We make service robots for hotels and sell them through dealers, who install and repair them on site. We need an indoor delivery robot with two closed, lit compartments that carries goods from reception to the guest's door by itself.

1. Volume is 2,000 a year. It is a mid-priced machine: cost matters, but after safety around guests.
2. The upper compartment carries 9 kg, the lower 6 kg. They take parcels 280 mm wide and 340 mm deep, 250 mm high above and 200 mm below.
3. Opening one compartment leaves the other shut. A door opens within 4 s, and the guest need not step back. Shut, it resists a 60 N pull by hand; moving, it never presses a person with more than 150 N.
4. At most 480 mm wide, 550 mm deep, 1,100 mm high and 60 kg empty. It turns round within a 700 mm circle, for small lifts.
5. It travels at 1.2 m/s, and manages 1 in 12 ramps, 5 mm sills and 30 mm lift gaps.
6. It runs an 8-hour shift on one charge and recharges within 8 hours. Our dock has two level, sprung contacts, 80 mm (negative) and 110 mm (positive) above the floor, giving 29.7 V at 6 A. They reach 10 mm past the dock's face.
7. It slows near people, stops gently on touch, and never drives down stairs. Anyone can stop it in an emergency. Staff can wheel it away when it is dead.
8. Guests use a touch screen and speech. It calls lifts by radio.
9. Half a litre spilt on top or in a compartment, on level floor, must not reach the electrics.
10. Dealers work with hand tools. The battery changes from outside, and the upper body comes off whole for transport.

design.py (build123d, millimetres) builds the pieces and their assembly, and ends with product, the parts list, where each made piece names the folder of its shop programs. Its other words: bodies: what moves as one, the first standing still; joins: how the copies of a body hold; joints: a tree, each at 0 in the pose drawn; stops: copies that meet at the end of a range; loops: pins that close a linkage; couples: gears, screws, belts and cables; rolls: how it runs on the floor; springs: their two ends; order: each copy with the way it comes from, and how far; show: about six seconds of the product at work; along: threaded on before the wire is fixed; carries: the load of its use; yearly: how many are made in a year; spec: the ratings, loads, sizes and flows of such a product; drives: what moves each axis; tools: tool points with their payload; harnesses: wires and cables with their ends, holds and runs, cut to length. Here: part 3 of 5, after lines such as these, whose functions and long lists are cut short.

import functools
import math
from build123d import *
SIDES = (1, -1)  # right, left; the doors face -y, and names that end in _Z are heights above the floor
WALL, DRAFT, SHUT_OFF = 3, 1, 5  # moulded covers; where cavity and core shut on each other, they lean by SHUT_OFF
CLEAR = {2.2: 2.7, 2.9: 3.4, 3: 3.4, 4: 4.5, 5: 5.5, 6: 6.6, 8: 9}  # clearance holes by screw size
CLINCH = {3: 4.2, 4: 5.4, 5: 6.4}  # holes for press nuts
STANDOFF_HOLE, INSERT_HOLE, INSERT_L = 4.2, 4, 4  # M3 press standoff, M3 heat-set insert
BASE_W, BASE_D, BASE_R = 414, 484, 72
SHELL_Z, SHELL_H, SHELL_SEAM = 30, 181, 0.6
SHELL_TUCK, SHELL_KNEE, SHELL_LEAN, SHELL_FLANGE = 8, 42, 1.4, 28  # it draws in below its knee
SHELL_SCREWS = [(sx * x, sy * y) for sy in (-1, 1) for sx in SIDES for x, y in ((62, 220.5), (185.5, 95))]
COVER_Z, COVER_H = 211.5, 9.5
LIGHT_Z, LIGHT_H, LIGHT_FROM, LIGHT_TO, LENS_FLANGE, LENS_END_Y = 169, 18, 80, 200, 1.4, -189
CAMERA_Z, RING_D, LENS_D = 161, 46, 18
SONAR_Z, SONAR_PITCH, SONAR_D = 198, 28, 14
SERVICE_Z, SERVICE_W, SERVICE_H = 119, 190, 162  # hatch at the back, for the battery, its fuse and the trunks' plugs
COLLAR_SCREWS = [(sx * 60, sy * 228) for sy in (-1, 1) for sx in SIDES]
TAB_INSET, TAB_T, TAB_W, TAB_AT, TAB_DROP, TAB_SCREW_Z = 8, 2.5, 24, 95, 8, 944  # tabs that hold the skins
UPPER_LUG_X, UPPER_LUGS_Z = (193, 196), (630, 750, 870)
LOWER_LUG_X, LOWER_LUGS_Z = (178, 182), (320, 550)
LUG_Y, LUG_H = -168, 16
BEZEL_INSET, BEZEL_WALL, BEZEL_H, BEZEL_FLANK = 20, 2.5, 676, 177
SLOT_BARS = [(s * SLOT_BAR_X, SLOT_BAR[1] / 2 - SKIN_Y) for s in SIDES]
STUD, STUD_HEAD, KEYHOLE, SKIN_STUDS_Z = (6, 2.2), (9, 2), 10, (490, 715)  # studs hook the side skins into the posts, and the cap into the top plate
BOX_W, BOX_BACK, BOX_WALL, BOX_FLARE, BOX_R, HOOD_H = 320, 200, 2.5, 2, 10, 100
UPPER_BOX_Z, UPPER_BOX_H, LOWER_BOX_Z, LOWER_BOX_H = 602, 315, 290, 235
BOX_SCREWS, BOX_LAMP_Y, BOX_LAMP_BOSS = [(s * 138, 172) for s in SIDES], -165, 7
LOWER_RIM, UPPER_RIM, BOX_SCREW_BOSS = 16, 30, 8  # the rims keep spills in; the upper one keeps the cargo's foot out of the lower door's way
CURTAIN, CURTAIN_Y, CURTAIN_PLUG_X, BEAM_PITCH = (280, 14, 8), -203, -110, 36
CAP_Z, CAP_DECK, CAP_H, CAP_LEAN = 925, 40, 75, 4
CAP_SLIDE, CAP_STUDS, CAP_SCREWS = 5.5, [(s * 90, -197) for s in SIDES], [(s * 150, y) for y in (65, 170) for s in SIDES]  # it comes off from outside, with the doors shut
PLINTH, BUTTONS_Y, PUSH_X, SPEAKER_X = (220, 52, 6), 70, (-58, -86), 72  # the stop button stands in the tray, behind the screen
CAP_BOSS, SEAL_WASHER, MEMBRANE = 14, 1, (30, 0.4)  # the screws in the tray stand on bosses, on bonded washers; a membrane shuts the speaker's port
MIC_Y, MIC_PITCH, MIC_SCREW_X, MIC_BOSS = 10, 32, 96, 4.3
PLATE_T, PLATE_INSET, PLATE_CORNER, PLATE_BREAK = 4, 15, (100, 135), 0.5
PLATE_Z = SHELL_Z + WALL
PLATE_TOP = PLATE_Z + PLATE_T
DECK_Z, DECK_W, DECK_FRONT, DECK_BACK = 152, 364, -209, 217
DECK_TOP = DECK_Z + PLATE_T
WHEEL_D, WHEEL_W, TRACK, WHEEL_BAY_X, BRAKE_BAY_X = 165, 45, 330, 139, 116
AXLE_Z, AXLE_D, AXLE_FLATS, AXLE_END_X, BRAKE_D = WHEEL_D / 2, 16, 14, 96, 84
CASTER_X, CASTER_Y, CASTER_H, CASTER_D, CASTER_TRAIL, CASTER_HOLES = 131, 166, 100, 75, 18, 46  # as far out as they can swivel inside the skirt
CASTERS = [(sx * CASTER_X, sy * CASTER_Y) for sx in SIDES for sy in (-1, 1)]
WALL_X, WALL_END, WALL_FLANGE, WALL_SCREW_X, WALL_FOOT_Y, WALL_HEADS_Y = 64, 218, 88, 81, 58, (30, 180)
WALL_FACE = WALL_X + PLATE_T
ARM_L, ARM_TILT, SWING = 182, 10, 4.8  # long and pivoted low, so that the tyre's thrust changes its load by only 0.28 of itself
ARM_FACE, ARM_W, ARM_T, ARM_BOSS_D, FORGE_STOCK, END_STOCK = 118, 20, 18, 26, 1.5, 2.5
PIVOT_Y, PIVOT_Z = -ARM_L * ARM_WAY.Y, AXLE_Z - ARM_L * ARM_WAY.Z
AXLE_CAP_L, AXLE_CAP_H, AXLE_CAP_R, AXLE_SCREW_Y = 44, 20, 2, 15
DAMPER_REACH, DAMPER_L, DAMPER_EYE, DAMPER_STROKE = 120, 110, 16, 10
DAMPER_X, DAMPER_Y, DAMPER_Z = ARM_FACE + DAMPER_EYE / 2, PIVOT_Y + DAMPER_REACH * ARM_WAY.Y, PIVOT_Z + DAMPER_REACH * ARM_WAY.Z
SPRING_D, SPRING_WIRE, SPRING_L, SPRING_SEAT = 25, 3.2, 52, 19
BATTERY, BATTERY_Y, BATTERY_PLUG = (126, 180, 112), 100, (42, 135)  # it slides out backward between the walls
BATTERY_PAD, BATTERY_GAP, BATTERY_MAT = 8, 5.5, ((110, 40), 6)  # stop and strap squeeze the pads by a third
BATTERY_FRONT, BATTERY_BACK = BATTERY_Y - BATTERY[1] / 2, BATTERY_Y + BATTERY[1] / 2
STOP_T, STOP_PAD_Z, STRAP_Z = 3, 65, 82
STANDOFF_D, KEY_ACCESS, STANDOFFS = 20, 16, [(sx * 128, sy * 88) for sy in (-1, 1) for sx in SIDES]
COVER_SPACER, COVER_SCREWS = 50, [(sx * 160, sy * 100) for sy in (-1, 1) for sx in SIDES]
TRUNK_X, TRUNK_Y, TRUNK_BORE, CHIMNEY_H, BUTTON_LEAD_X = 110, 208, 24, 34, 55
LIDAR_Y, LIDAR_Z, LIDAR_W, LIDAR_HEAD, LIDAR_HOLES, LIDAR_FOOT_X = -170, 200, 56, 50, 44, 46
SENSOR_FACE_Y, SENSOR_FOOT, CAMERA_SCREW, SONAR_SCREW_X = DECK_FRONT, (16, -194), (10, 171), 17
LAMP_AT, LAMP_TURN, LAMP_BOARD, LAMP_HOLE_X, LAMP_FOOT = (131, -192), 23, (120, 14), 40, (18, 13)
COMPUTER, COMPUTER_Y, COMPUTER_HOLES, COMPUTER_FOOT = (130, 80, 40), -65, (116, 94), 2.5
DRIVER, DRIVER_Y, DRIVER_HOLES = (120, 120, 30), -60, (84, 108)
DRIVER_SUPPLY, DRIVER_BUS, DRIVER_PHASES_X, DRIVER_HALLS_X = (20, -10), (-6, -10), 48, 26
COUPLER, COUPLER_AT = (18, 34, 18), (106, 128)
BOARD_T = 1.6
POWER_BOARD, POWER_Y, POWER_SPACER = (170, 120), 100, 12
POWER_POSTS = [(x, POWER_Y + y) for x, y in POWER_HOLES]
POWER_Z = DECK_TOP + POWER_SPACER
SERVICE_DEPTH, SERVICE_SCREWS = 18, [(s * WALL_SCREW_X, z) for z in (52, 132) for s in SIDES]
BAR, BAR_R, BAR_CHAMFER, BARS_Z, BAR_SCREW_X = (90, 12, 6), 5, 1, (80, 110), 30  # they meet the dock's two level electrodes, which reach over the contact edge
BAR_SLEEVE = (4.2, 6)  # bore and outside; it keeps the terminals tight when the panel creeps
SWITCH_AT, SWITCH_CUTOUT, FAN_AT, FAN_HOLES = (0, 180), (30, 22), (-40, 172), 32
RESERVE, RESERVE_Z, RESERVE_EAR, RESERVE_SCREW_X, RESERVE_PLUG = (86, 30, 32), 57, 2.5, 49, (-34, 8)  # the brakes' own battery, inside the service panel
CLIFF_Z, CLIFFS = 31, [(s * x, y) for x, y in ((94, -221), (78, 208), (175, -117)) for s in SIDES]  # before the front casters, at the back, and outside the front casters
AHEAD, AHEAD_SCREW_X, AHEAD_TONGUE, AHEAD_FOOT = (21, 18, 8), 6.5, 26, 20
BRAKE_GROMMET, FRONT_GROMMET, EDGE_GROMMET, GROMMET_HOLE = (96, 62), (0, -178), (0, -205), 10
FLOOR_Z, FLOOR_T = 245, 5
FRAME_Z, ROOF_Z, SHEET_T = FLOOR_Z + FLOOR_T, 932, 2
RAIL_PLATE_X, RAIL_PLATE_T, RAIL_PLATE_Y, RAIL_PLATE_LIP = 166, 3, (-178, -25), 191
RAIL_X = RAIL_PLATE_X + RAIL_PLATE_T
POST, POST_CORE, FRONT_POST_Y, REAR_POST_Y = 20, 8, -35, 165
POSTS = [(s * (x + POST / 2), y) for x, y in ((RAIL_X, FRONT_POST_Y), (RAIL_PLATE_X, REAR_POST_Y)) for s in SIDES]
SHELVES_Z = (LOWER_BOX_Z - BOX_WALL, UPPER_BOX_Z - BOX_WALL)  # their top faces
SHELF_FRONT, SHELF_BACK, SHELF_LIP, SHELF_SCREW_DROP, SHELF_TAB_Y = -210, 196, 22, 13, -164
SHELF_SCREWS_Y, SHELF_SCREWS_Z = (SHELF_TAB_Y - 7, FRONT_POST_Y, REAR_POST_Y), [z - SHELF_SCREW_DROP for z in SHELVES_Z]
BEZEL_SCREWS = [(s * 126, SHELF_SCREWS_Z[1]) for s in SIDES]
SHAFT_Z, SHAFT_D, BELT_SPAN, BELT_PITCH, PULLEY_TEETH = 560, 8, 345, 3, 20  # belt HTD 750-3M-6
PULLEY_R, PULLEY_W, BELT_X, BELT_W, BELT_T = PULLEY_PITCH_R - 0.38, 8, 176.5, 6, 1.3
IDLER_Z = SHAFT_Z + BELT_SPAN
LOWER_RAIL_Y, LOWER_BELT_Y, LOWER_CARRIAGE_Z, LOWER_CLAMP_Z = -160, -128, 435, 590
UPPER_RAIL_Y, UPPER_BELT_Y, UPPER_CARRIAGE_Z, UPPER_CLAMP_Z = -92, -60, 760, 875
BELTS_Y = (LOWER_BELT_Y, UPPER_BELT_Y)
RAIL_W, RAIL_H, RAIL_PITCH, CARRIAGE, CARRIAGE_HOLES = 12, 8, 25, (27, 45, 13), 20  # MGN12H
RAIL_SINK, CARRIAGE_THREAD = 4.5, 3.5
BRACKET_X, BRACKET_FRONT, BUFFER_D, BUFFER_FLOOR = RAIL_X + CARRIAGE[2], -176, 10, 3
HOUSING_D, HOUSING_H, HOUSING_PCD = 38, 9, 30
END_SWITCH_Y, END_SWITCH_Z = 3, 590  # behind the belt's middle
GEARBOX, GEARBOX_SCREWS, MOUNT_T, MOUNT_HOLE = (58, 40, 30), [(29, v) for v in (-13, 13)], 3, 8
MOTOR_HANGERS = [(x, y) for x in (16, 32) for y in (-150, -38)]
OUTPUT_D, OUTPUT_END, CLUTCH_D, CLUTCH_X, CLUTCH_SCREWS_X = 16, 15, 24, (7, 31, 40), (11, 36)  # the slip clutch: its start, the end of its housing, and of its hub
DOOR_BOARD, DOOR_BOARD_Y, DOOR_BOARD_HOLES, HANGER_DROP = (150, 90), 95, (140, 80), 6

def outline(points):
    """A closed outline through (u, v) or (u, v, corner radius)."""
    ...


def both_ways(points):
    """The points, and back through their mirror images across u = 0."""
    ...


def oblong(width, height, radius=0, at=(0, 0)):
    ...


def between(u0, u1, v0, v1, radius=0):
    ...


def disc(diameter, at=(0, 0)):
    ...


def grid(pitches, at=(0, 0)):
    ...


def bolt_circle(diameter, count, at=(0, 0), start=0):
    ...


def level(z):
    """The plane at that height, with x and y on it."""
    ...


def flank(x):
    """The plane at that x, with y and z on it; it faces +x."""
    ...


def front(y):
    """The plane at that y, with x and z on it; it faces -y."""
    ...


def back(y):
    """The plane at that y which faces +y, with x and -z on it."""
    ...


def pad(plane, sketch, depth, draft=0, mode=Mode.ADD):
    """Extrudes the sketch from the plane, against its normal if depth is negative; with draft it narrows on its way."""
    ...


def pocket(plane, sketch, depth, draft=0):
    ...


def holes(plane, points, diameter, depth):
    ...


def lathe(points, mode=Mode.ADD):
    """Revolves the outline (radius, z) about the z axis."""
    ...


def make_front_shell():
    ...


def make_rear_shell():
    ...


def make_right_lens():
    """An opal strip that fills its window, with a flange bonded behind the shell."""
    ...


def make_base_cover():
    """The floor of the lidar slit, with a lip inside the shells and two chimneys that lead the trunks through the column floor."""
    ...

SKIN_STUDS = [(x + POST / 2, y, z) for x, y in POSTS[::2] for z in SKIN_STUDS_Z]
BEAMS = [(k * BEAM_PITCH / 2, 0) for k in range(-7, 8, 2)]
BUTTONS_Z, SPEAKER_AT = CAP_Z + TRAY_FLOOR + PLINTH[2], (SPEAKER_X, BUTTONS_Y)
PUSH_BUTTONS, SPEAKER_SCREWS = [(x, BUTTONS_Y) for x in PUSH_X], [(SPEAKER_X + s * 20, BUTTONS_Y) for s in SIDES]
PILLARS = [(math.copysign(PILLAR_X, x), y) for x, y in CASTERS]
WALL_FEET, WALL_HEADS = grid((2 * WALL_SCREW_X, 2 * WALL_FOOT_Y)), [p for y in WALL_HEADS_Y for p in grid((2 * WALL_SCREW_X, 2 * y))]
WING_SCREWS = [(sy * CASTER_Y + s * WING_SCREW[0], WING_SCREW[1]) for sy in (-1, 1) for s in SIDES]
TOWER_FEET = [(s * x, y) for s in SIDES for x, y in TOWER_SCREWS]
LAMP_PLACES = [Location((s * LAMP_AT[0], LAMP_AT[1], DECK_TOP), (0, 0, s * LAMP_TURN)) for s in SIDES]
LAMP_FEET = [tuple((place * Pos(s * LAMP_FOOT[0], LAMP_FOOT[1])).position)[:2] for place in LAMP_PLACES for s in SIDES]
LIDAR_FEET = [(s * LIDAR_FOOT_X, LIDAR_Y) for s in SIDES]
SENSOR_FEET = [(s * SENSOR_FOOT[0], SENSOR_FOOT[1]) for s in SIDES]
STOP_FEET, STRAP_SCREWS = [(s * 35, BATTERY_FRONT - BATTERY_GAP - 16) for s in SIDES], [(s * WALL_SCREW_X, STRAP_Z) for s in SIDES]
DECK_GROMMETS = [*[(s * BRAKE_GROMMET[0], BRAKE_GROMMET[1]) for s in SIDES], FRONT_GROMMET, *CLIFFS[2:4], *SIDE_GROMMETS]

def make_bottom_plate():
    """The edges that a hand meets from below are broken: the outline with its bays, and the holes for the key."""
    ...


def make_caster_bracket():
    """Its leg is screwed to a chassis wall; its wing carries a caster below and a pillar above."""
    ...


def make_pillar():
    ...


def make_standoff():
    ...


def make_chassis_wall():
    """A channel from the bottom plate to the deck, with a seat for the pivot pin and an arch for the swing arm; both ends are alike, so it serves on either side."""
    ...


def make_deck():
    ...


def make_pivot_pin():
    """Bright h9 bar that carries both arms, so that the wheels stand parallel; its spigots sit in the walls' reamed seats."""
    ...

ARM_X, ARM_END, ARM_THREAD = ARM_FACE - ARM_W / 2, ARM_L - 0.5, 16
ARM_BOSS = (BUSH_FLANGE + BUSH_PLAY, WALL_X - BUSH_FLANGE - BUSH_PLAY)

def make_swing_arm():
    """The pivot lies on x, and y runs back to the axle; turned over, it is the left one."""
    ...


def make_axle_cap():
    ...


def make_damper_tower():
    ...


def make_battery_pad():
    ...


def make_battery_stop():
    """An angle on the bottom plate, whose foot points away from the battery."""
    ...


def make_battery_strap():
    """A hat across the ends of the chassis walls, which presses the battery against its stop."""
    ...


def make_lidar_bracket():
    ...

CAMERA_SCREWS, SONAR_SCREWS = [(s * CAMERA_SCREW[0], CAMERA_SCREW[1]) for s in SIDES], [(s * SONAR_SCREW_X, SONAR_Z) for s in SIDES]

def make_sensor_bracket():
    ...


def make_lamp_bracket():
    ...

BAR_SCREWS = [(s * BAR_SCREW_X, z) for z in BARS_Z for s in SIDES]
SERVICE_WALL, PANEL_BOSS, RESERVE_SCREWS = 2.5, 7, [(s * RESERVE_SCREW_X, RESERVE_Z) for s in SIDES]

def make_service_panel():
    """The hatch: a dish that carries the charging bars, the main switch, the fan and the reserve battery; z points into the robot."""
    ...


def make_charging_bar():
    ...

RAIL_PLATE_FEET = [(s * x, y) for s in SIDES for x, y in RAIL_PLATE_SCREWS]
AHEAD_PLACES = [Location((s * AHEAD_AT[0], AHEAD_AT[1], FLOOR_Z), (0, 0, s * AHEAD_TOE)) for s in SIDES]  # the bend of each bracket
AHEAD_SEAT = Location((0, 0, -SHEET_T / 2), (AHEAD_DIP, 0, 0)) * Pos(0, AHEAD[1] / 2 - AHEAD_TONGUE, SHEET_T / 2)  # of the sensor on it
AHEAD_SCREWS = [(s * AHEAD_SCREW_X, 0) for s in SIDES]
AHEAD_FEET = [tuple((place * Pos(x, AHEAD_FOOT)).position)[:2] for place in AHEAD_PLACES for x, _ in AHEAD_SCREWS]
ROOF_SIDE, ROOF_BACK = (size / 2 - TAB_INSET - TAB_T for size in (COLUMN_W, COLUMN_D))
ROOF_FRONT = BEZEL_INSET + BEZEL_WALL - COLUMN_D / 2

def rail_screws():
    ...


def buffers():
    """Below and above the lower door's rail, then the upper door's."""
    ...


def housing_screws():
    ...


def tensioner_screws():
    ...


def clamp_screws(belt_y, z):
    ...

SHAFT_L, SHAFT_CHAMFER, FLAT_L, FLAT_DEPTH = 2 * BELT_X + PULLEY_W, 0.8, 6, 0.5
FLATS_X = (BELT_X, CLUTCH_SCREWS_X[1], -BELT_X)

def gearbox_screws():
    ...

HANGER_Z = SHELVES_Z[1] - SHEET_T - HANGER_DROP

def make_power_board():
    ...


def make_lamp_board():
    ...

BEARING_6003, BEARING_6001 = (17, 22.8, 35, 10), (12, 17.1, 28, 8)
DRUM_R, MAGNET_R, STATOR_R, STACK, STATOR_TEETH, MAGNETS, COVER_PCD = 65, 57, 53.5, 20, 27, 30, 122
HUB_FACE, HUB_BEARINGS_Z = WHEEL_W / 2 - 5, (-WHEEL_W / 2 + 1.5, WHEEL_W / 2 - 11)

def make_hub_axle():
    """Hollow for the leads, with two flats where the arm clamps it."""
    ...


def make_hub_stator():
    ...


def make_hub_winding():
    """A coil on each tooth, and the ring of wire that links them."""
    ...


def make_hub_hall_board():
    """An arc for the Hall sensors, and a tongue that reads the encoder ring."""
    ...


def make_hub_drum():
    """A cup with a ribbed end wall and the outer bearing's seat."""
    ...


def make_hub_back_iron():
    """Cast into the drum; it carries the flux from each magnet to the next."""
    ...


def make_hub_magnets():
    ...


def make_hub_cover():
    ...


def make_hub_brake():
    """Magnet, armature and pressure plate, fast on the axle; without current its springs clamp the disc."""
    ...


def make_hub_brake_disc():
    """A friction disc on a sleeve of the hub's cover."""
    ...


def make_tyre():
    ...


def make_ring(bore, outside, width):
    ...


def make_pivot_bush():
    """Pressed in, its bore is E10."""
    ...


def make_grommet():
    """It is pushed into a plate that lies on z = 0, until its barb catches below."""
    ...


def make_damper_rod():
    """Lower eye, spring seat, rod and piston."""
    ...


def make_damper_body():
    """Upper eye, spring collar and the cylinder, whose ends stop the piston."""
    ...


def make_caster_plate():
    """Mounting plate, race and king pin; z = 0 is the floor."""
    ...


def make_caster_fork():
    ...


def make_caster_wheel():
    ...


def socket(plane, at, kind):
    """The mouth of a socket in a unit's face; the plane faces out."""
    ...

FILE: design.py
@functools.cache
def make_battery():
    with BuildPart() as battery:
        pad(level(0), oblong(*BATTERY[:2]), BATTERY[2])
        fillet(battery.edges(), 3)
        pad(level(STRAP_Z + 24 - PLATE_TOP), oblong(90, 48, 10, (0, BATTERY[1] / 2)) - oblong(78, 36, 4, (0, BATTERY[1] / 2)), 8)  # handle
        socket(back(BATTERY[1] / 2), (BATTERY_PLUG[0], PLATE_TOP - BATTERY_PLUG[1]), "XT60")
    return battery.part


@functools.cache
def make_reserve_battery():
    """z = 0 is the seat of its ears, and y is up."""
    with BuildPart() as battery:
        pad(level(1 - PANEL_BOSS), oblong(*RESERVE[:2], 4), RESERVE[2])
        pad(level(0), oblong(2 * RESERVE_SCREW_X + 10, 12, 4), RESERVE_EAR)
        holes(level(0), [(x, 0) for x, _ in RESERVE_SCREWS], CLEAR[2.9], RESERVE_EAR)
        socket(back(RESERVE[1] / 2), (RESERVE_PLUG[0], -RESERVE_PLUG[1]), "PH 2")
    return battery.part


@functools.cache
def make_wheel_driver():
    """It hangs under the deck, which takes its heat; z = 0 is its top."""
    with BuildPart() as driver:
        pad(level(0), oblong(*DRIVER[:2], 3), -DRIVER[2])
        for k in range(-4, 5):
            pocket(level(-DRIVER[2]), oblong(5, DRIVER[1], at=(10 * k, 0)), 5)
        holes(level(0), grid(DRIVER_HOLES), 4, -8)
        socket(level(0), (DRIVER_SUPPLY[0], DRIVER_SUPPLY[1] - DRIVER_Y), "XT60")
        socket(level(0), (DRIVER_BUS[0], DRIVER_BUS[1] - DRIVER_Y), "PH 5")
        for side in SIDES:
            socket(front(-DRIVER[1] / 2), (side * DRIVER_PHASES_X, -DRIVER[2] / 2), "MR30")
            socket(front(-DRIVER[1] / 2), (side * DRIVER_HALLS_X, -DRIVER[2] / 2), "PH 8")
    return driver.part


PORT_Z, PORT_USB_X, PORT_LIDAR_X, PORT_SUPPLY_X, PORT_LAN_Y = 20, 50, -30, -35, 27  # on the computer


@functools.cache
def make_computer():
    with BuildPart() as computer:
        pad(level(0), oblong(*COMPUTER[:2], 4), COMPUTER[2])
        for k in range(-7, 8):
            pocket(level(COMPUTER[2]), oblong(4, COMPUTER[1], at=(8 * k, 0)), -7)
        for at in grid(COMPUTER_HOLES):
            pad(level(0), oblong(12, 16, 2, (at[0], at[1] - math.copysign(2, at[1]))), COMPUTER_FOOT)
        holes(level(0), grid(COMPUTER_HOLES), CLEAR[4], COMPUTER_FOOT)
        socket(front(-COMPUTER[1] / 2), (PORT_USB_X, PORT_Z), "USB-A")
        socket(front(-COMPUTER[1] / 2), (PORT_LIDAR_X, PORT_Z), "GH 4")
        socket(back(COMPUTER[1] / 2), (PORT_SUPPLY_X, -PORT_Z), "XH 4")
        socket(flank(COMPUTER[0] / 2), (PORT_LAN_Y, PORT_Z), "RJ45")
    return computer.part


@functools.cache
def make_network_coupler():
    with BuildPart() as coupler:
        pad(level(0), oblong(*COUPLER[:2], 1), COUPLER[2])
        socket(front(-COUPLER[1] / 2), (0, COUPLER[2] / 2), "RJ45")
        socket(back(COUPLER[1] / 2), (0, -COUPLER[2] / 2), "RJ45")
    return coupler.part


@functools.cache
def make_light_curtain():
    """It lies on a hood, and its beams look down across the cargo opening."""
    with BuildPart() as curtain:
        pad(level(0), oblong(*CURTAIN[:2], 2), CURTAIN[2])
        holes(level(0), BEAMS, 5, 0.5)
        socket(back(CURTAIN[1] / 2), (CURTAIN_PLUG_X, -CURTAIN[2] / 2), "PH 3")
    return curtain.part


@functools.cache
def make_lidar():
    """Its head scans through the slit, 232 above the floor."""
    r = LIDAR_HEAD / 2
    with BuildPart() as lidar:
        pad(level(0), oblong(LIDAR_W, LIDAR_W, 6), 14)
        lathe([(0, 14), (r, 14), (r, 24), (r - 1, 25), (r - 2.5, 41, 2), (0, 41)])
        holes(level(0), grid((LIDAR_HOLES, LIDAR_HOLES)), 3, 6)
        socket(back(LIDAR_W / 2), (0, -7), "GH 4")
    return lidar.part


@functools.cache
def make_camera():
    with BuildPart() as camera:
        pad(level(0), oblong(30, 30, 3), 18)
        lathe([(0, 18), (LENS_D / 2, 18), (LENS_D / 2, 30.5), (7, 30.5), (4, 32, 6), (0, 32)])
        holes(level(0), [(x, z - CAMERA_Z) for x, z in CAMERA_SCREWS], 3, 6)
    return camera.part


@functools.cache
def make_sonar():
    with BuildPart() as sonar:
        pad(level(0), oblong(46, 17, 2), 20)
        for side in SIDES:
            pad(level(20), disc(SONAR_D, (side * SONAR_PITCH / 2, 0)), 12)
            pocket(level(32), disc(SONAR_D - 2, (side * SONAR_PITCH / 2, 0)), -1)
        holes(level(0), [(x, 0) for x, _ in SONAR_SCREWS], 3, 6)
        socket(Plane((-23, 0, 12), (0, 1, 0), (-1, 0, 0)), (0, 0), "PH 4")
    return sonar.part


@functools.cache
def make_look_ahead_sensor():
    """Its two lenses face -y."""
    with BuildPart() as sensor:
        pad(level(0), oblong(*AHEAD[:2], 1), AHEAD[2])
        holes(front(-AHEAD[1] / 2), [(s * 3.5, AHEAD[2] / 2) for s in SIDES], 5, -0.5)
        holes(level(0), AHEAD_SCREWS, 3, 6)
    return sensor.part


@functools.cache
def make_main_switch():
    """z = 0 is the panel's face; barbs catch behind the panel."""
    w, h = SWITCH_CUTOUT
    with BuildPart() as switch:
        pad(level(0), oblong(w + 3, h + 3, 2), 2)
        pad(front(h / 2 - 2), outline([(-12, 2), (12, 2), (12, 5.5), (0, 3), (-12, 2.6)]), h - 4)
        pad(level(0), oblong(w - 0.2, h - 0.2), -19)
        pad(front(4), outline(both_ways([(w / 2 + 0.5, -SERVICE_WALL), (w / 2 - 0.2, -8)])), 8)
        for side in SIDES:
            pad(level(-19), oblong(0.8, 6.3, at=(side * 5, 0)), -8)
    return switch.part


@functools.cache
def make_fan():
    with BuildPart() as fan:
        pad(level(0), oblong(40, 40, 3) - disc(37), 10)
        pad(level(0), disc(20), 9)
        with BuildSketch(level(0)):
            with PolarLocations(14, 7):
                Rectangle(12, 2, rotation=25)
        extrude(amount=7)
        holes(level(0), grid((FAN_HOLES, FAN_HOLES)), CLEAR[2.9], 10)
    return fan.part


@functools.cache
def make_stop_button():
    with BuildPart() as button:
        lathe([(0, -20), (10, -20), (10, -12), (11, -12), (11, 0), (14.5, 0), (14.5, 8), (9, 9), (9, 14), (17, 15), (17, 24, 5), (0, 26)])
    return button.part


@functools.cache
def make_push_button():
    with BuildPart() as button:
        lathe([(0, -20), (7, -20), (7, -12), (8, -12), (8, 0), (9.5, 0), (8.5, 2), (6.5, 2), (6.5, 1.2), (0, 1.2)])
    return button.part


@functools.cache
def make_speaker():
    with BuildPart() as speaker:
        pad(level(0), oblong(48, 31, 6), 3)
        lathe([(0, 3), (14, 3), (9, 9), (9, 14), (0, 14)])
        pocket(level(0), disc(27), 1.5)
        holes(level(0), [(x - SPEAKER_X, 0) for x, _ in SPEAKER_SCREWS], CLEAR[3], 3)
    return speaker.part


@functools.cache
def make_speaker_membrane():
    with BuildPart() as membrane:
        pad(level(0), disc(MEMBRANE[0]), MEMBRANE[1])
    return membrane.part


@functools.cache
def make_aerial():
    with BuildPart() as aerial:
        pad(level(0), oblong(14, 50, 1), -0.6)
    return aerial.part

@functools.cache
def make_rail(length):
    """It runs along y, about its middle; the balls run in the grooves of its sides."""
    r = RAIL_W / 2
    with BuildPart() as rail:
        pad(front(length / 2), outline(both_ways([(r, 0), (r, 4.5), (r - 1, 5.5), (r, 6.5), (r, RAIL_H)])), length)
        places = [(0, (k + 0.5) * RAIL_PITCH) for k in range(-6, 6)]
        holes(level(0), places, 3.5, RAIL_H)
        holes(level(RAIL_H), places, 6, -RAIL_SINK)
    return rail.part


@functools.cache
def make_carriage():
    r = RAIL_W / 2 + 0.03
    with BuildPart() as carriage:
        pad(level(3), oblong(*CARRIAGE[:2], 1), CARRIAGE[2] - 3)
        pocket(front(CARRIAGE[1] / 2), outline(both_ways([(r, 0), (r, 4.5), (r - 1, 5.5), (r, 6.5), (r, RAIL_H + 0.3)])), CARRIAGE[1])
        holes(level(CARRIAGE[2]), grid((CARRIAGE_HOLES, CARRIAGE_HOLES)), 3, -CARRIAGE_THREAD)
    return carriage.part


@functools.cache
def make_buffer():
    with BuildPart() as buffer:
        lathe([(1.6, 0), (BUFFER_D / 2, 0), (BUFFER_D / 2, RAIL_H, 1), (3, RAIL_H), (3, BUFFER_FLOOR), (1.6, BUFFER_FLOOR)])
    return buffer.part


def toothed_wheel(bore):
    """Twenty grooves of 3 pitch between two flanges, about z = 0."""
    with BuildSketch() as teeth:
        Circle(PULLEY_R)
        with PolarLocations(PULLEY_R - 0.3, PULLEY_TEETH, start_angle=180 / PULLEY_TEETH):
            Circle(0.95, mode=Mode.SUBTRACT)
    pad(level(-PULLEY_W / 2), teeth.sketch, PULLEY_W)
    for way in SIDES:
        pad(level(way * PULLEY_W / 2), disc(2 * PULLEY_R + 3.5), -way * 0.7)
    pocket(level(-20), disc(bore), 40)


@functools.cache
def make_pulley():
    """Its hub bears on the bearing's inner ring."""
    with BuildPart() as pulley:
        pad(level(0), disc(12), RAIL_PLATE_X - BELT_X)
        toothed_wheel(SHAFT_D)
        pocket(front(0), disc(4), PULLEY_R + 1)
    return pulley.part


@functools.cache
def make_idler_wheel():
    with BuildPart() as idler:
        toothed_wheel(10.05)
        pocket(level(-1.05), disc(12.1), 2.1)
    return idler.part


@functools.cache
def make_idler_race():
    with BuildPart() as race:
        pad(level(-PULLEY_W / 2 - 0.5), disc(10), PULLEY_W + 1)
        pad(level(-1), disc(12), 2)
        pocket(level(-PULLEY_W), disc(4.1), 2 * PULLEY_W)
    return race.part


@functools.cache
def make_belt():
    """The belt's back, from the pulley at the origin up y to the idler."""
    with BuildPart() as belt:
        with BuildSketch(level(-BELT_W / 2)):
            with Locations((0, BELT_SPAN / 2)):
                SlotCenterToCenter(BELT_SPAN, 2 * (PULLEY_R + BELT_T), rotation=90)
                SlotCenterToCenter(BELT_SPAN, 2 * PULLEY_R, rotation=90, mode=Mode.SUBTRACT)
        extrude(amount=BELT_W)
    return belt.part


MOTOR_PLUG = (77, 4)  # on the encoder, from the output's axis


@functools.cache
def make_gearmotor():
    """Worm gearbox, motor and encoder along x; z = 0 is the face that it is screwed by."""
    middle = (MOTOR_PLUG[1], -GEARBOX[2] / 2 - 1)
    with BuildPart() as motor:
        pad(level(0), between(-20, GEARBOX[0] - 20, -GEARBOX[1] / 2, GEARBOX[1] / 2, 5), -GEARBOX[2] - 2)
        pad(flank(GEARBOX[0] - 20), disc(31, middle), 33)
        pad(flank(GEARBOX[0] + 13), oblong(24, 24, 5, middle), 12)
        pocket(level(0), disc(OUTPUT_D + 0.05), -GEARBOX[2] - 2)
        pocket(level(-10), disc(31), -10.1)
        holes(level(0), GEARBOX_SCREWS, 4, -10)
        socket(Plane((*MOTOR_PLUG, -4), (0, 1, 0), (0, 0, 1)), (0, 0), "PH 6")
    return motor.part


@functools.cache
def make_worm_wheel():
    """The gearmotor's hollow output, with its wheel and a flat; the shaft can turn in its bore."""
    with BuildPart() as wheel:
        pad(level(OUTPUT_END), disc(OUTPUT_D), -GEARBOX[2] - OUTPUT_END - 2)
        pad(level(-10.05), disc(30), -10)
        pocket(level(20), disc(SHAFT_D + 0.03), -60)
        chamfer(wheel.edges(Select.LAST).filter_by(GeomType.CIRCLE), 1)
        pocket(front(FLAT_DEPTH - OUTPUT_D / 2), oblong(OUTPUT_D, FLAT_L, at=(0, CLUTCH_SCREWS_X[0])), FLAT_DEPTH)
    return wheel.part


CLUTCH_HUB_R, CLUTCH_DISC = 7.5, (10, 20, 26)  # the friction disc's radius and faces


@functools.cache
def make_clutch_housing():
    """Fast on the gearmotor's output."""
    (start, end, _), (r, near, far), neck = CLUTCH_X, CLUTCH_DISC, SHAFT_D / 2 + 1
    with BuildPart() as housing:
        lathe([(OUTPUT_D / 2, start + 0.5), (OUTPUT_D / 2 + 0.5, start), (CLUTCH_D / 2, start, 0.5), (CLUTCH_D / 2, end, 0.5), (CLUTCH_HUB_R + 0.05, end), (CLUTCH_HUB_R + 0.05, far),
               (r + 0.2, far), (r + 0.2, near), (neck, near), (neck, OUTPUT_END), (OUTPUT_D / 2, OUTPUT_END)])
        pocket(front(0), disc(4, (0, CLUTCH_SCREWS_X[0])), CLUTCH_D)
    return housing.part


@functools.cache
def make_clutch_hub():
    """Fast on the cross shaft."""
    (r, near, far), bore, end = CLUTCH_DISC, SHAFT_D / 2, CLUTCH_X[2]
    with BuildPart() as hub:
        lathe([(bore, near), (r, near), (r, far), (CLUTCH_HUB_R, far), (CLUTCH_HUB_R, end, 0.5), (bore + 0.5, end), (bore, end - 0.5)])
        pocket(front(0), disc(4, (0, CLUTCH_SCREWS_X[1])), CLUTCH_D)
    return hub.part


END_SWITCH_L = 30


@functools.cache
def make_barrel_sensor():
    """An end switch or a cliff sensor; z = 0 is its sensing face."""
    with BuildPart() as switch:
        lathe([(0, 0), (2.5, 0), (2.5, 4 - END_SWITCH_L), (1.8, -END_SWITCH_L), (0, -END_SWITCH_L)])
    return switch.part


CLIP_STAND = TRUNK_Y - SHELF_BACK


@functools.cache
def make_cable_clip(bore):
    """A saddle on an adhesive foot; the trunk runs along y."""
    with BuildPart() as clip:
        pad(level(0), oblong(18, 14, 2), 2)
        pad(front(3), between(-2, 2, 1, CLIP_STAND) + disc(bore + 3, (0, CLIP_STAND)), 6)
        pocket(front(3), disc(bore, (0, CLIP_STAND)), 6)
    return clip.part


def hexagon(across_flats):
    with BuildSketch() as shape:
        RegularPolygon(across_flats / 2, 6, major_radius=False)
    return shape.sketch


@functools.cache
def make_button_screw(d, length):
    across, high, key = {3: (5.7, 1.65, 2), 4: (7.6, 2.2, 2.5), 5: (9.5, 2.75, 3), 6: (10.5, 3.3, 4), 8: (14, 4.4, 5)}[d]
    with BuildPart() as screw:
        lathe([(0, -length), (0.38 * d, -length), (d / 2, 0.12 * d - length), (d / 2, 0), (across / 2, 0), (across / 2, 0.2 * high), (0.38 * across, 0.7 * high), (0.22 * across, high), (0, high)])
        pocket(level(high), hexagon(key), -0.6 * high)
    return screw.part


@functools.cache
def make_cap_screw(d, length):
    across, key = {3: (5.5, 2.5), 6: (10, 5)}[d]
    with BuildPart() as screw:
        lathe([(0, -length), (0.38 * d, -length), (d / 2, 0.12 * d - length), (d / 2, 0), (across / 2, 0), (across / 2, 0.9 * d), (across / 2 - 0.1 * d, d), (0, d)])
        pocket(level(d), hexagon(key), -0.55 * d)
    return screw.part


RAIL_WASHER, SHOULDER_THREAD = 1, 11


@functools.cache
def make_rail_screw():
    """z = 0 is the face of its captive spring washer."""
    with BuildPart() as screw:
        add(Pos(0, 0, RAIL_WASHER) * make_cap_screw(3, 8))
        pad(level(0), disc(5.6), RAIL_WASHER)
    return screw.part


@functools.cache
def make_sealing_screw(d, length):
    """z = 0 is the face of its captive bonded washer."""
    with BuildPart() as screw:
        add(Pos(0, 0, SEAL_WASHER) * make_button_screw(d, length))
        pad(level(0), disc(2 * d + 1), SEAL_WASHER)
    return screw.part


@functools.cache
def make_tapping_screw(d, length):
    with BuildPart() as screw:
        lathe([(0, -length), (0.1 * d, -length), (d / 2, 0.8 * d - length), (d / 2, 0), (0.95 * d, 0), (0.95 * d, 0.45 * d), (0.62 * d, 0.83 * d), (0, 0.83 * d)])
        pocket(level(0.83 * d), oblong(d, 0.22 * d) + oblong(0.22 * d, d), -0.45 * d)
    return screw.part


@functools.cache
def make_set_screw():
    with BuildPart() as screw:
        lathe([(0, -4), (1.5, -4), (2, -3.5), (2, 0), (0, 0)])
        pocket(level(0), hexagon(2), -1.5)
    return screw.part


@functools.cache
def make_shoulder_screw():
    """z = 0 is the shoulder's end."""
    with BuildPart() as screw:
        lathe([(0, -SHOULDER_THREAD), (2.4, -SHOULDER_THREAD), (3, 0.6 - SHOULDER_THREAD), (3, 0), (4, 0), (4, DAMPER_EYE + 0.2), (6.5, DAMPER_EYE + 0.2), (6.5, DAMPER_EYE + 5.5), (0, DAMPER_EYE + 5.5)])
        pocket(level(DAMPER_EYE + 5.5), hexagon(4), -3.3)
    return screw.part


@functools.cache
def make_stud():
    """z = 0 is the shoulder's end."""
    (neck, long), (head, thick) = STUD, STUD_HEAD
    with BuildPart() as stud:
        lathe([(0, -INSERT_L), (1.5, -INSERT_L), (1.5, 0), (neck / 2, 0), (neck / 2, long), (head / 2 - 0.5, long), (head / 2, long + 0.5), (head / 2, long + thick, 1), (0, long + thick)])
        pocket(level(long + thick), hexagon(2.5), -2)
    return stud.part


@functools.cache
def make_nut(d, across_flats, high):
    with BuildPart() as nut:
        pad(level(0), hexagon(across_flats) - disc(d), high)
    return nut.part


@functools.cache
def make_lock_nut():
    with BuildPart() as nut:
        add(make_nut(6, 10, 5.2))
        lathe([(3, 5.2), (4.7, 5.2), (4, 7), (3, 7)])
    return nut.part


@functools.cache
def make_press_nut(d):
    across, high = {3: (6.3, 1.5), 4: (7.9, 2), 5: (8.7, 2)}[d]
    with BuildPart() as nut:
        lathe([(d / 2, -0.9), (CLINCH[d] / 2, -0.9), (CLINCH[d] / 2, 0), (across / 2, 0), (across / 2, high), (d / 2, high)])
    return nut.part


SPACER_STUD, SPACER_THREAD = 6, 9


@functools.cache
def make_cover_spacer():
    """A hexagon spacer with a stud below and a tapped hole above."""
    with BuildPart() as spacer:
        pad(level(0), hexagon(7), COVER_SPACER)
        pad(level(0), disc(4), -SPACER_STUD)
        pocket(level(COVER_SPACER), disc(4), -SPACER_THREAD)
    return spacer.part


# ---------------------------------------------------------------- where the copies sit

UP, DOWN, FRONT, BACK = (0, 0, 1), (0, 0, -1), (0, -1, 0), (0, 1, 0)


def on_level(z, points, way=1):
    """Places at that height whose z points up, or down."""
    return [Plane((x, y, z), (1, 0, 0), (0, 0, way)).location for x, y in points]


def on_flank(x, points, way=1, sides=SIDES):
    """Places (y, z) at x on the right, then at -x on the left; their z points outward, or inward, and their y up."""
    return [Plane((s * x, y, z), (0, s * way, 0), (s * way, 0, 0)).location for s in sides for y, z in points]


def on_face(y, points, way=1):
    """Places (x, z) at that y; their z points to the back, or the front, and their y up."""
    return [Plane((x, y, z), (-way, 0, 0), (0, way, 0)).location for x, z in points]


def on_liner(seam, height, step, across=(TRUNK_X, -TRUNK_X)):
    """Places on the drafted back of a tray or hood of that height, a step below or above its seam."""
    lean = math.copysign(math.degrees(math.atan(BOX_FLARE / (height + BOX_WALL))), step)
    return [Location((0, BOX_BACK + BOX_FLARE + BOX_WALL, seam), (lean, 0, 0)) * at for at in on_face(0, [(x, step) for x in across])]


def turned(x, y, z):
    """A place on the right, and the same piece turned about on the left."""
    return [Location((x, y, z)), Location((-x, y, z), (0, 0, 180))]


HUBS = on_flank(TRACK / 2, [(0, AXLE_Z)])
AXLES = [hub * Rot(0, 0, s * (ARM_TILT - 90)) for hub, s in zip(HUBS, SIDES)]
ARMS = [Location((0, PIVOT_Y, PIVOT_Z), (ARM_TILT, 90 - 90 * s, 0)) for s in SIDES]
AXLE_CAPS = [arm * Plane((ARM_X, ARM_L + 0.5, 0), (0, 0, 1), (0, 1, 0)).location for arm in ARMS]
PIVOT = [(PIVOT_Y, PIVOT_Z)]
SHAFTS, IDLERS = [(y, SHAFT_Z) for y in BELTS_Y], [(y, IDLER_Z) for y in BELTS_Y]
CARRIAGES = [(LOWER_RAIL_Y, LOWER_CARRIAGE_Z), (UPPER_RAIL_Y, UPPER_CARRIAGE_Z)]
CLAMPS = [(LOWER_BELT_Y, LOWER_CLAMP_Z), (UPPER_BELT_Y, UPPER_CLAMP_Z)]
END_SWITCHES = [(y + END_SWITCH_Y, END_SWITCH_Z) for y in BELTS_Y]
GEARMOTORS = [Plane((0, y, SHAFT_Z), (0, way, 0), (1, 0, 0)).location for y, way in zip(BELTS_Y, (-1, 1))]
SEAMS_Z = (LOWER_BOX_Z + LOWER_BOX_H - HOOD_H, UPPER_BOX_Z + UPPER_BOX_H - HOOD_H)
HOOD_TOPS = [z + HOOD_H + BOX_WALL for z in SEAMS_Z]
BOX_LAMPS_Z = [z + BOX_LAMP_BOSS + BOARD_T for z in HOOD_TOPS]
CORNER_LAMPS = [place * Location((0, SHEET_T - 8, LIGHT_Z - DECK_TOP), (90, 0, 90 + 90 * s)) for place, s in zip(LAMP_PLACES, SIDES)]
TAB_SCREWS = [(s * TAB_AT, TAB_SCREW_Z) for s in SIDES]
SERVICE_FACE, MIC_Z, WASHER = WALL_END + SERVICE_DEPTH, CAP_Z + CAP_DECK - WALL - MIC_BOSS, (6.4, 18, 1.6)
BOSSES_Y = SERVICE_FACE - SERVICE_WALL - PANEL_BOSS
SHELL_SLOPE = SHELL_LEAN / (SHELL_H - SHELL_KNEE)
RING_PLACE = Location((0, WALL - BASE_D / 2 + SHELL_SLOPE * (SHELL_Z + SHELL_H - CAMERA_Z), CAMERA_Z), (90 + math.degrees(math.atan(SHELL_SLOPE)), 0, 0))
CLIPS = on_face(SHELF_BACK, [(s * TRUNK_X, z) for z in SHELF_SCREWS_Z for s in SIDES])
CLIPS += on_liner(SEAMS_Z[0], HOOD_H, 12) + on_liner(SEAMS_Z[1], UPPER_BOX_H - HOOD_H, -90) + on_liner(SEAMS_Z[1], HOOD_H, 48)
CLIPS += [at * Rot(0, 0, 90) for at in on_flank(WALL_X, [(-80, 104)], -1)]
SMALL_CLIPS = [at * Rot(0, 0, 90) for at in on_flank(WALL_FACE, [(30, 128)])] + on_face(SHELF_BACK, [(BUTTON_LEAD_X, SHELF_SCREWS_Z[1])])
SMALL_CLIPS += on_liner(SEAMS_Z[1], UPPER_BOX_H - HOOD_H, -90, [BUTTON_LEAD_X]) + on_liner(SEAMS_Z[1], HOOD_H, 48, [BUTTON_LEAD_X])
AERIALS = [(168, -140), (168, -70), (-168, -140)]
LOOK_AHEADS = [place * AHEAD_SEAT for place in AHEAD_PLACES]

CASTER_SCREWS, UPPER_LUGS = [p for at in CASTERS for p in grid((CASTER_HOLES,) * 2, at)], [(LUG_Y, z) for z in UPPER_LUGS_Z]
SLOT_FLOOR = (POST + POST_CORE) / 2  # of a post's outer slot, from its inner face
SKIN_SEATS = [at for s in SIDES for x, y, z in SKIN_STUDS for at in on_flank(x, [(y, z)], -1, [s])]

# Each set of fasteners: its piece, and the places of its copies. Machine screws and set screws come with a locking patch, which isn't drawn
FASTENERS = {
    "casters": ("Screw M5x10", on_level(CASTER_H - 3, CASTER_SCREWS, -1)),
    "caster brackets": ("Screw M5x8", on_flank(WALL_FACE + PLATE_T, WING_SCREWS)),
    "wall feet": ("Screw M4x8", on_level(PLATE_Z, WALL_FEET, -1)),
    "wall heads": ("Screw M4x8", on_level(DECK_TOP, WALL_HEADS)),
    "towers": ("Screw M4x8", on_level(DECK_TOP + PLATE_T, TOWER_FEET)),
    "rail plate feet": ("Screw M4x10", on_level(FLOOR_Z, RAIL_PLATE_FEET, -1)),
    "rail plate heads": ("Screw M4x8", on_level(ROOF_Z + SHEET_T, RAIL_PLATE_FEET)),
    "post feet": ("Screw M5x16", on_level(FLOOR_Z, POSTS, -1)),
    "post heads": ("Screw M5x16", on_level(ROOF_Z + SHEET_T, POSTS)),
    "slot bar feet": ("Screw M3x12", on_level(FLOOR_Z, SLOT_BARS, -1)),
    "slot bar heads": ("Screw M3x8", on_level(ROOF_Z + SHEET_T, SLOT_BARS)),
    "pillar feet": ("Screw M6x12", on_level(CASTER_H, PILLARS, -1)),
    "pillar heads": ("Screw M6x12", on_level(DECK_TOP, PILLARS)),
    "pivot pin": ("Screw M6x12", on_flank(WALL_FACE + WASHER[2], PIVOT)),
    "standoff feet": ("Screw M8x16", on_level(DECK_Z, STANDOFFS, -1)),
    "standoff heads": ("Screw M8x16", on_level(FRAME_Z, STANDOFFS)),
    "axle caps": ("Cap screw M6x35", [cap * Pos(s * AXLE_SCREW_Y, 0, AXLE_CAP_H) for cap in AXLE_CAPS for s in SIDES]),
    "damper feet": ("Shoulder screw", on_flank(ARM_FACE, [(DAMPER_Y, DAMPER_Z)])),
    "damper heads": ("Shoulder screw", on_flank(ARM_FACE, [(DAMPER_Y, DAMPER_Z + DAMPER_L)])),
    "damper nuts": ("Lock nut", on_flank(ARM_FACE - PLATE_T, [(DAMPER_Y, DAMPER_Z + DAMPER_L)], -1)),
    "hub covers": ("Screw M4x8", on_flank(TRACK / 2 - HUB_FACE - 2.5, bolt_circle(COVER_PCD, 6, (0, AXLE_Z)), -1)),
    "base cover": ("Screw M4x8", on_level(DECK_TOP + COVER_SPACER + WALL, COVER_SCREWS)),
    "side skins": ("Screw M4x8", on_flank(ROOF_SIDE + TAB_T, TAB_SCREWS)),
    "rear skin": ("Screw M4x8", on_face(ROOF_BACK + TAB_T, TAB_SCREWS)),
    "bezel": ("Screw M4x8", on_face(ROOF_FRONT - BEZEL_WALL, TAB_SCREWS, -1)),
    "bezel middle": ("Screw M4x8", on_face(SHELF_FRONT - BEZEL_WALL, BEZEL_SCREWS, -1)),
    "cap": ("Sealing screw M4x20", on_level(ROOF_Z + SHEET_T + CAP_BOSS, CAP_SCREWS)),
    "cap studs": ("Stud", on_level(ROOF_Z + SHEET_T, CAP_STUDS, -1)),
    "skin studs": ("Stud", SKIN_SEATS),
    "liners": ("Sealing screw M4x16", [p for z in (LOWER_BOX_Z, UPPER_BOX_Z) for p in on_level(z + BOX_SCREW_BOSS, BOX_SCREWS)]),
    "gearmotors": ("Screw M4x16", on_flank(2 * MOUNT_T + SHEET_T, gearbox_screws(), sides=[1])),
    "bars": ("Screw M4x8", on_face(SERVICE_FACE - SERVICE_WALL, BAR_SCREWS, -1)),
    "battery stop": ("Screw M4x8", on_level(PLATE_TOP + STOP_T, STOP_FEET)),
    "service panel": ("Screw M4x8", on_face(WALL_END + SERVICE_WALL, SERVICE_SCREWS)),
    "battery strap": ("Screw M4x6", on_face(WALL_END + SHEET_T, STRAP_SCREWS)),
    "sensor bracket": ("Screw M4x6", on_level(DECK_TOP + SHEET_T, SENSOR_FEET)),
    "lidar bracket": ("Screw M4x6", on_level(DECK_TOP + SHEET_T, LIDAR_FEET)),
    "lamp brackets": ("Screw M4x6", on_level(DECK_TOP + SHEET_T, LAMP_FEET)),
    "computer": ("Screw M4x6", on_level(DECK_TOP + COMPUTER_FOOT, grid(COMPUTER_HOLES, (0, COMPUTER_Y)))),
    "shelves behind": ("Cap screw M3x20", on_flank(RAIL_PLATE_X + SLOT_FLOOR, [(REAR_POST_Y, z) for z in SHELF_SCREWS_Z])),
    "shelves between": ("Cap screw M3x25", on_flank(RAIL_X + SLOT_FLOOR, [(FRONT_POST_Y, z) for z in SHELF_SCREWS_Z])),
    "shelves in front": ("Screw M3x8", on_flank(RAIL_X, [(SHELF_SCREWS_Y[0], z) for z in SHELF_SCREWS_Z])),
    "driver": ("Screw M4x10", on_level(DECK_TOP, grid(DRIVER_HOLES, (0, DRIVER_Y)))),
    "shells": ("Screw M4x10", on_level(SHELL_Z - WALL, SHELL_SCREWS, -1)),
    "idlers": ("Screw M4x16", on_flank(BELT_X + PULLEY_W / 2 + 0.5, IDLERS)),
    "idler nuts": ("Nut M4", on_flank(RAIL_X, IDLERS, -1)),
    "lidar": ("Screw M3x6", on_level(LIDAR_Z - SHEET_T, grid((LIDAR_HOLES,) * 2, (0, LIDAR_Y)), -1)),
    "sensors": ("Screw M3x6", on_face(SENSOR_FACE_Y + SHEET_T, CAMERA_SCREWS + SONAR_SCREWS)),
    "corner lamps": ("Screw M3x6", [lamp * Pos(s * LAMP_HOLE_X, 0, BOARD_T) for lamp in CORNER_LAMPS for s in SIDES]),
    "power board": ("Screw M3x6", on_level(POWER_Z + BOARD_T, POWER_POSTS)),
    "door board": ("Screw M3x6", on_level(HANGER_Z - BOARD_T, grid(DOOR_BOARD_HOLES, (0, DOOR_BOARD_Y)), -1)),
    "motor bracket": ("Screw M3x6", on_level(HANGER_Z - SHEET_T, MOTOR_HANGERS, -1)),
    "tensioners": ("Screw M3x6", on_flank(RAIL_X + RAIL_PLATE_T, tensioner_screws())),
    "cliff brackets": ("Screw M3x6", on_level(FLOOR_Z - SHEET_T, AHEAD_FEET, -1)),
    "look-ahead sensors": ("Screw M3x6", [sensor * at for sensor in LOOK_AHEADS for at in on_level(-SHEET_T, AHEAD_SCREWS, -1)]),
    "lower carriages": ("Screw M3x5", on_flank(BRACKET_X + SHEET_T, grid((CARRIAGE_HOLES,) * 2, CARRIAGES[0]))),
    "upper carriages": ("Screw M3x5", on_flank(BRACKET_X + SHEET_T, grid((CARRIAGE_HOLES,) * 2, CARRIAGES[1]))),
    "lower lugs": ("Screw M3x6", on_flank(BRACKET_X + SHEET_T, [(LUG_Y, z) for z in LOWER_LUGS_Z])),
    "upper lugs": ("Screw M3x8", on_flank(UPPER_LUG_X[1], UPPER_LUGS)),
    "speaker": ("Sealing screw M3x12", on_level(BUTTONS_Z, SPEAKER_SCREWS)),
    "speaker nuts": ("Nut M3", on_level(BUTTONS_Z - WALL - 3, SPEAKER_SCREWS, -1)),
    "rails": ("Rail screw", on_flank(RAIL_X + RAIL_H - RAIL_SINK, rail_screws())),
    "buffers": ("Screw M3x6", on_flank(RAIL_X + BUFFER_FLOOR, buffers())),
    "housings": ("Screw M3x12", on_flank(RAIL_PLATE_X - HOUSING_H, housing_screws(), -1)),
    "lower shaft": ("Set screw", on_level(SHAFT_Z - SHAFT_D / 2 + FLAT_DEPTH - 4, [(x, LOWER_BELT_Y) for x in FLATS_X], -1)),
    "upper shaft": ("Set screw", on_level(SHAFT_Z - SHAFT_D / 2 + FLAT_DEPTH - 4, [(x, UPPER_BELT_Y) for x in FLATS_X], -1)),
    "clutches": ("Set screw", on_level(SHAFT_Z - OUTPUT_D / 2 + FLAT_DEPTH - 4, [(CLUTCH_SCREWS_X[0], y) for y in BELTS_Y], -1)),
    "lower clamps": ("Tapping screw 2.9x9.5", on_flank(BRACKET_X + SHEET_T, clamp_screws(*CLAMPS[0]))),
    "upper clamps": ("Tapping screw 2.9x9.5", on_flank(BRACKET_X + SHEET_T, clamp_screws(*CLAMPS[1]))),
    "box lamps": ("Tapping screw 2.9x8", [p for z in BOX_LAMPS_Z for p in on_level(z, [(s * LAMP_HOLE_X, BOX_LAMP_Y) for s in SIDES])]),
    "reserve battery": ("Tapping screw 2.9x8", on_face(BOSSES_Y - RESERVE_EAR, RESERVE_SCREWS, -1)),
    "collar": ("Tapping screw 2.9x16", on_level(FLOOR_Z, COLLAR_SCREWS, -1)),
    "fan": ("Tapping screw 2.9x16", on_face(BOSSES_Y - 10, grid((FAN_HOLES,) * 2, FAN_AT), -1)),
    "microphones": ("Tapping screw 2.2x6.5", on_level(MIC_Z - BOARD_T, [(s * MIC_SCREW_X, MIC_Y) for s in SIDES], -1)),
    "lower shelf nuts": ("Press nut M4", on_level(SHELVES_Z[0] - SHEET_T, BOX_SCREWS, -1)),
    "upper shelf nuts": ("Press nut M4", on_level(SHELVES_Z[1] - SHEET_T, BOX_SCREWS, -1)),
    "bezel nuts": ("Press nut M4", on_face(SHELF_FRONT + SHEET_T, BEZEL_SCREWS)),
    "side nuts": ("Press nut M4", on_flank(ROOF_SIDE - SHEET_T, TAB_SCREWS, -1)),
    "rear nuts": ("Press nut M4", on_face(ROOF_BACK - SHEET_T, TAB_SCREWS, -1)),
    "front nuts": ("Press nut M4", on_face(ROOF_FRONT + SHEET_T, TAB_SCREWS)),
    "cap nuts": ("Press nut M4", on_level(ROOF_Z, CAP_SCREWS, -1)),
    "plate foot nuts": ("Press nut M4", on_level(FRAME_Z + RAIL_PLATE_T, RAIL_PLATE_FEET)),
    "plate head nuts": ("Press nut M4", on_level(ROOF_Z - RAIL_PLATE_T, RAIL_PLATE_FEET, -1)),
    "caster nuts": ("Press nut M5", on_level(CASTER_H + PLATE_T, CASTER_SCREWS)),
    "lower flange nuts": ("Press nut M3", on_flank(RAIL_PLATE_X - SHEET_T, [(y, SHELF_SCREWS_Z[0]) for y in SHELF_SCREWS_Y], -1)),
    "upper flange nuts": ("Press nut M3", on_flank(RAIL_PLATE_X - SHEET_T, [(y, SHELF_SCREWS_Z[1]) for y in SHELF_SCREWS_Y], -1)),
    "lug nuts": ("Press nut M3", on_flank(UPPER_LUG_X[0] - SHEET_T, UPPER_LUGS, -1)),
    "door inserts": ("Insert", on_flank(LOWER_LUG_X[1], [(LUG_Y, z) for z in LOWER_LUGS_Z])),
    "cap inserts": ("Insert", on_level(ROOF_Z + SHEET_T, CAP_STUDS, -1)),
    "skin inserts": ("Insert", SKIN_SEATS),
    "board posts": ("Long press standoff", on_level(DECK_Z, POWER_POSTS)),
    "hangers": ("Press standoff", on_level(SHELVES_Z[1], MOTOR_HANGERS + grid(DOOR_BOARD_HOLES, (0, DOOR_BOARD_Y)), -1)),
    "lamp posts": ("Press standoff", [lamp * Pos(s * LAMP_HOLE_X, 0, -8) for lamp in CORNER_LAMPS for s in SIDES]),
}


def seats(piece):
    """The places of all copies of a fastener."""
    return [place for name, places in FASTENERS.values() if name == piece for place in places]


if __name__ == "__main__":
    assembly = Compound(children=[
        Location((0, 0, PLATE_Z)) * make_bottom_plate(),  # Bottom plate-1
        *[Location((math.copysign(WALL_FACE, x), y, CASTER_H), (0, 0, 180 * (x < 0))) * make_caster_bracket() for x, y in CASTERS],  # Caster bracket
        *[at * make_caster_plate() for at in on_level(0, CASTERS)],  # Caster plate
        *[at * make_caster_fork() for at in on_level(0, CASTERS)],  # Caster fork
        *[Location((x, y + CASTER_TRAIL, CASTER_D / 2), (0, 90, 0)) * make_caster_wheel() for x, y in CASTERS],  # Caster wheel
        *[at * make_pillar() for at in on_level(CASTER_H + PLATE_T, PILLARS)],  # Pillar
        *[at * make_chassis_wall() for at in turned(0, 0, PLATE_TOP)],  # Chassis wall
        Location((0, 0, DECK_Z)) * make_deck(),  # Deck-1
        *[at * make_standoff() for at in on_level(DECK_TOP, STANDOFFS)],  # Standoff
        Location((0, PIVOT_Y, PIVOT_Z), (0, 90, 0)) * make_pivot_pin(),  # Pivot pin-1
        *[at * make_ring(*WASHER) for at in on_flank(WALL_FACE, PIVOT)],  # Wide washer

        *[at * make_swing_arm() for at in ARMS],  # Swing arm
        *[at * Location((x, 0, 0), (0, turn, 0)) * make_pivot_bush() for at in ARMS for x, turn in zip(ARM_BOSS, (-90, 90))],  # Pivot bush
        *[at * make_axle_cap() for at in AXLE_CAPS],  # Axle cap
        *[at * Rot(0, 0, 180) * make_damper_tower() for at in turned(ARM_FACE, DAMPER_Y, DECK_TOP)],  # Damper tower
        *[at * make_damper_body() for at in turned(DAMPER_X, DAMPER_Y, DAMPER_Z + DAMPER_L)],  # Damper body
        *[at * make_damper_rod() for at in turned(DAMPER_X, DAMPER_Y, DAMPER_Z)],  # Damper rod
        *[at * make_ring(SPRING_D - 2 * SPRING_WIRE, SPRING_D, SPRING_L) for at in turned(DAMPER_X, DAMPER_Y, DAMPER_Z + SPRING_SEAT)],  # Damper spring
        *[at * make_hub_axle() for at in AXLES],  # Hub axle
        *[at * make_hub_stator() for at in HUBS],  # Hub stator
        *[at * make_hub_winding() for at in HUBS],  # Hub winding
        *[at * make_hub_hall_board() for at in HUBS],  # Hub Hall board
        *[at * make_hub_drum() for at in HUBS],  # Hub drum
        *[at * make_hub_back_iron() for at in HUBS],  # Hub back iron
        *[at * make_hub_magnets() for at in HUBS],  # Hub magnets
        *[at * make_hub_cover() for at in HUBS],  # Hub cover
        *[at * Pos(0, 0, 1.5 - HUB_FACE) * make_ring(42, 48, 4) for at in HUBS],  # Hub encoder ring
        *[at * make_hub_brake() for at in HUBS],  # Hub brake
        *[at * make_hub_brake_disc() for at in HUBS],  # Hub brake disc
        *[at * make_tyre() for at in HUBS],  # Tyre
        *[at * Pos(0, 0, HUB_BEARINGS_Z[0]) * make_ring(*BEARING_6003[:2], BEARING_6003[3]) for at in HUBS],  # Cover bearing inner
        *[at * Pos(0, 0, HUB_BEARINGS_Z[0]) * make_ring(*BEARING_6003[1:]) for at in HUBS],  # Cover bearing outer
        *[at * Pos(0, 0, HUB_BEARINGS_Z[1]) * make_ring(*BEARING_6001[:2], BEARING_6001[3]) for at in HUBS],  # Drum bearing inner
        *[at * Pos(0, 0, HUB_BEARINGS_Z[1]) * make_ring(*BEARING_6001[1:]) for at in HUBS],  # Drum bearing outer
        Location((0, BATTERY_FRONT - BATTERY_GAP, PLATE_TOP), (0, 0, 180)) * make_battery_stop(),  # Battery stop-1
        *[at * make_battery_pad() for at in on_face(BATTERY_FRONT - BATTERY_GAP, [(0, STOP_PAD_Z)]) + on_face(BATTERY_BACK + BATTERY_GAP, [(0, STRAP_Z)], -1)],  # Battery pad
        Location((0, BATTERY_Y, PLATE_TOP)) * make_battery(),  # Battery-1
        Location((0, BATTERY_BACK + BATTERY_GAP, STRAP_Z)) * make_battery_strap(),  # Battery strap-1
        *[at * make_barrel_sensor() for at in on_level(CLIFF_Z, CLIFFS, -1)],  # Cliff sensor
        *[at * make_grommet() for at in on_level(DECK_Z, DECK_GROMMETS) + on_level(PLATE_Z, [EDGE_GROMMET])],  # Cable grommet
        Location((*COUPLER_AT, DECK_TOP)) * make_network_coupler(),  # Network coupler-1
        Location((0, DRIVER_Y, DECK_Z)) * make_wheel_driver(),  # Wheel driver-1
        Location((0, COMPUTER_Y, DECK_TOP)) * make_computer(),  # Computer-1
        Location((0, POWER_Y, POWER_Z)) * make_power_board(),  # Power board-1
        Location((0, LIDAR_Y, DECK_TOP)) * make_lidar_bracket(),  # Lidar bracket-1
        Location((0, LIDAR_Y, LIDAR_Z)) * make_lidar(),  # Lidar-1
        Location((0, SENSOR_FACE_Y, DECK_TOP)) * make_sensor_bracket(),  # Sensor bracket-1
        Location((0, SENSOR_FACE_Y, CAMERA_Z), (90, 0, 0)) * make_camera(),  # Camera-1
        Location((0, SENSOR_FACE_Y, SONAR_Z), (90, 0, 0)) * make_sonar(),  # Sonar-1
        *[at * make_lamp_bracket() for at in LAMP_PLACES],  # Lamp bracket
        *[at * make_lamp_board() for at in CORNER_LAMPS + [Location((0, BOX_LAMP_Y, z), (0, 180, 0)) for z in BOX_LAMPS_Z]],  # Lamp board
        Location((0, WALL_END, SERVICE_Z), (90, 0, 0)) * make_service_panel(),  # Service panel-1
        *[at * make_charging_bar() for at in on_face(SERVICE_FACE, [(0, z) for z in BARS_Z])],  # Charging bar
        *[at * make_ring(*BAR_SLEEVE, SERVICE_WALL) for at in on_face(SERVICE_FACE, BAR_SCREWS, -1)],  # Bar sleeve
        *[at * make_main_switch() for at in on_face(SERVICE_FACE, [SWITCH_AT])],  # Main switch
        *[at * make_fan() for at in on_face(BOSSES_Y, [FAN_AT], -1)],  # Fan
        *[at * make_reserve_battery() for at in on_face(BOSSES_Y, [(0, RESERVE_Z)], -1)],  # Reserve battery
        *[at * make_cover_spacer() for at in on_level(DECK_TOP, COVER_SCREWS)],  # Cover spacer
        Location((0, 0, COVER_Z)) * make_base_cover(),  # Base cover-1
        Location((0, 0, SHELL_Z)) * make_front_shell(),  # Front shell-1
        Location((0, 0, SHELL_Z)) * make_rear_shell(),  # Rear shell-1
        Location((0, 0, SHELL_Z)) * make_right_lens(),  # Right lens-1
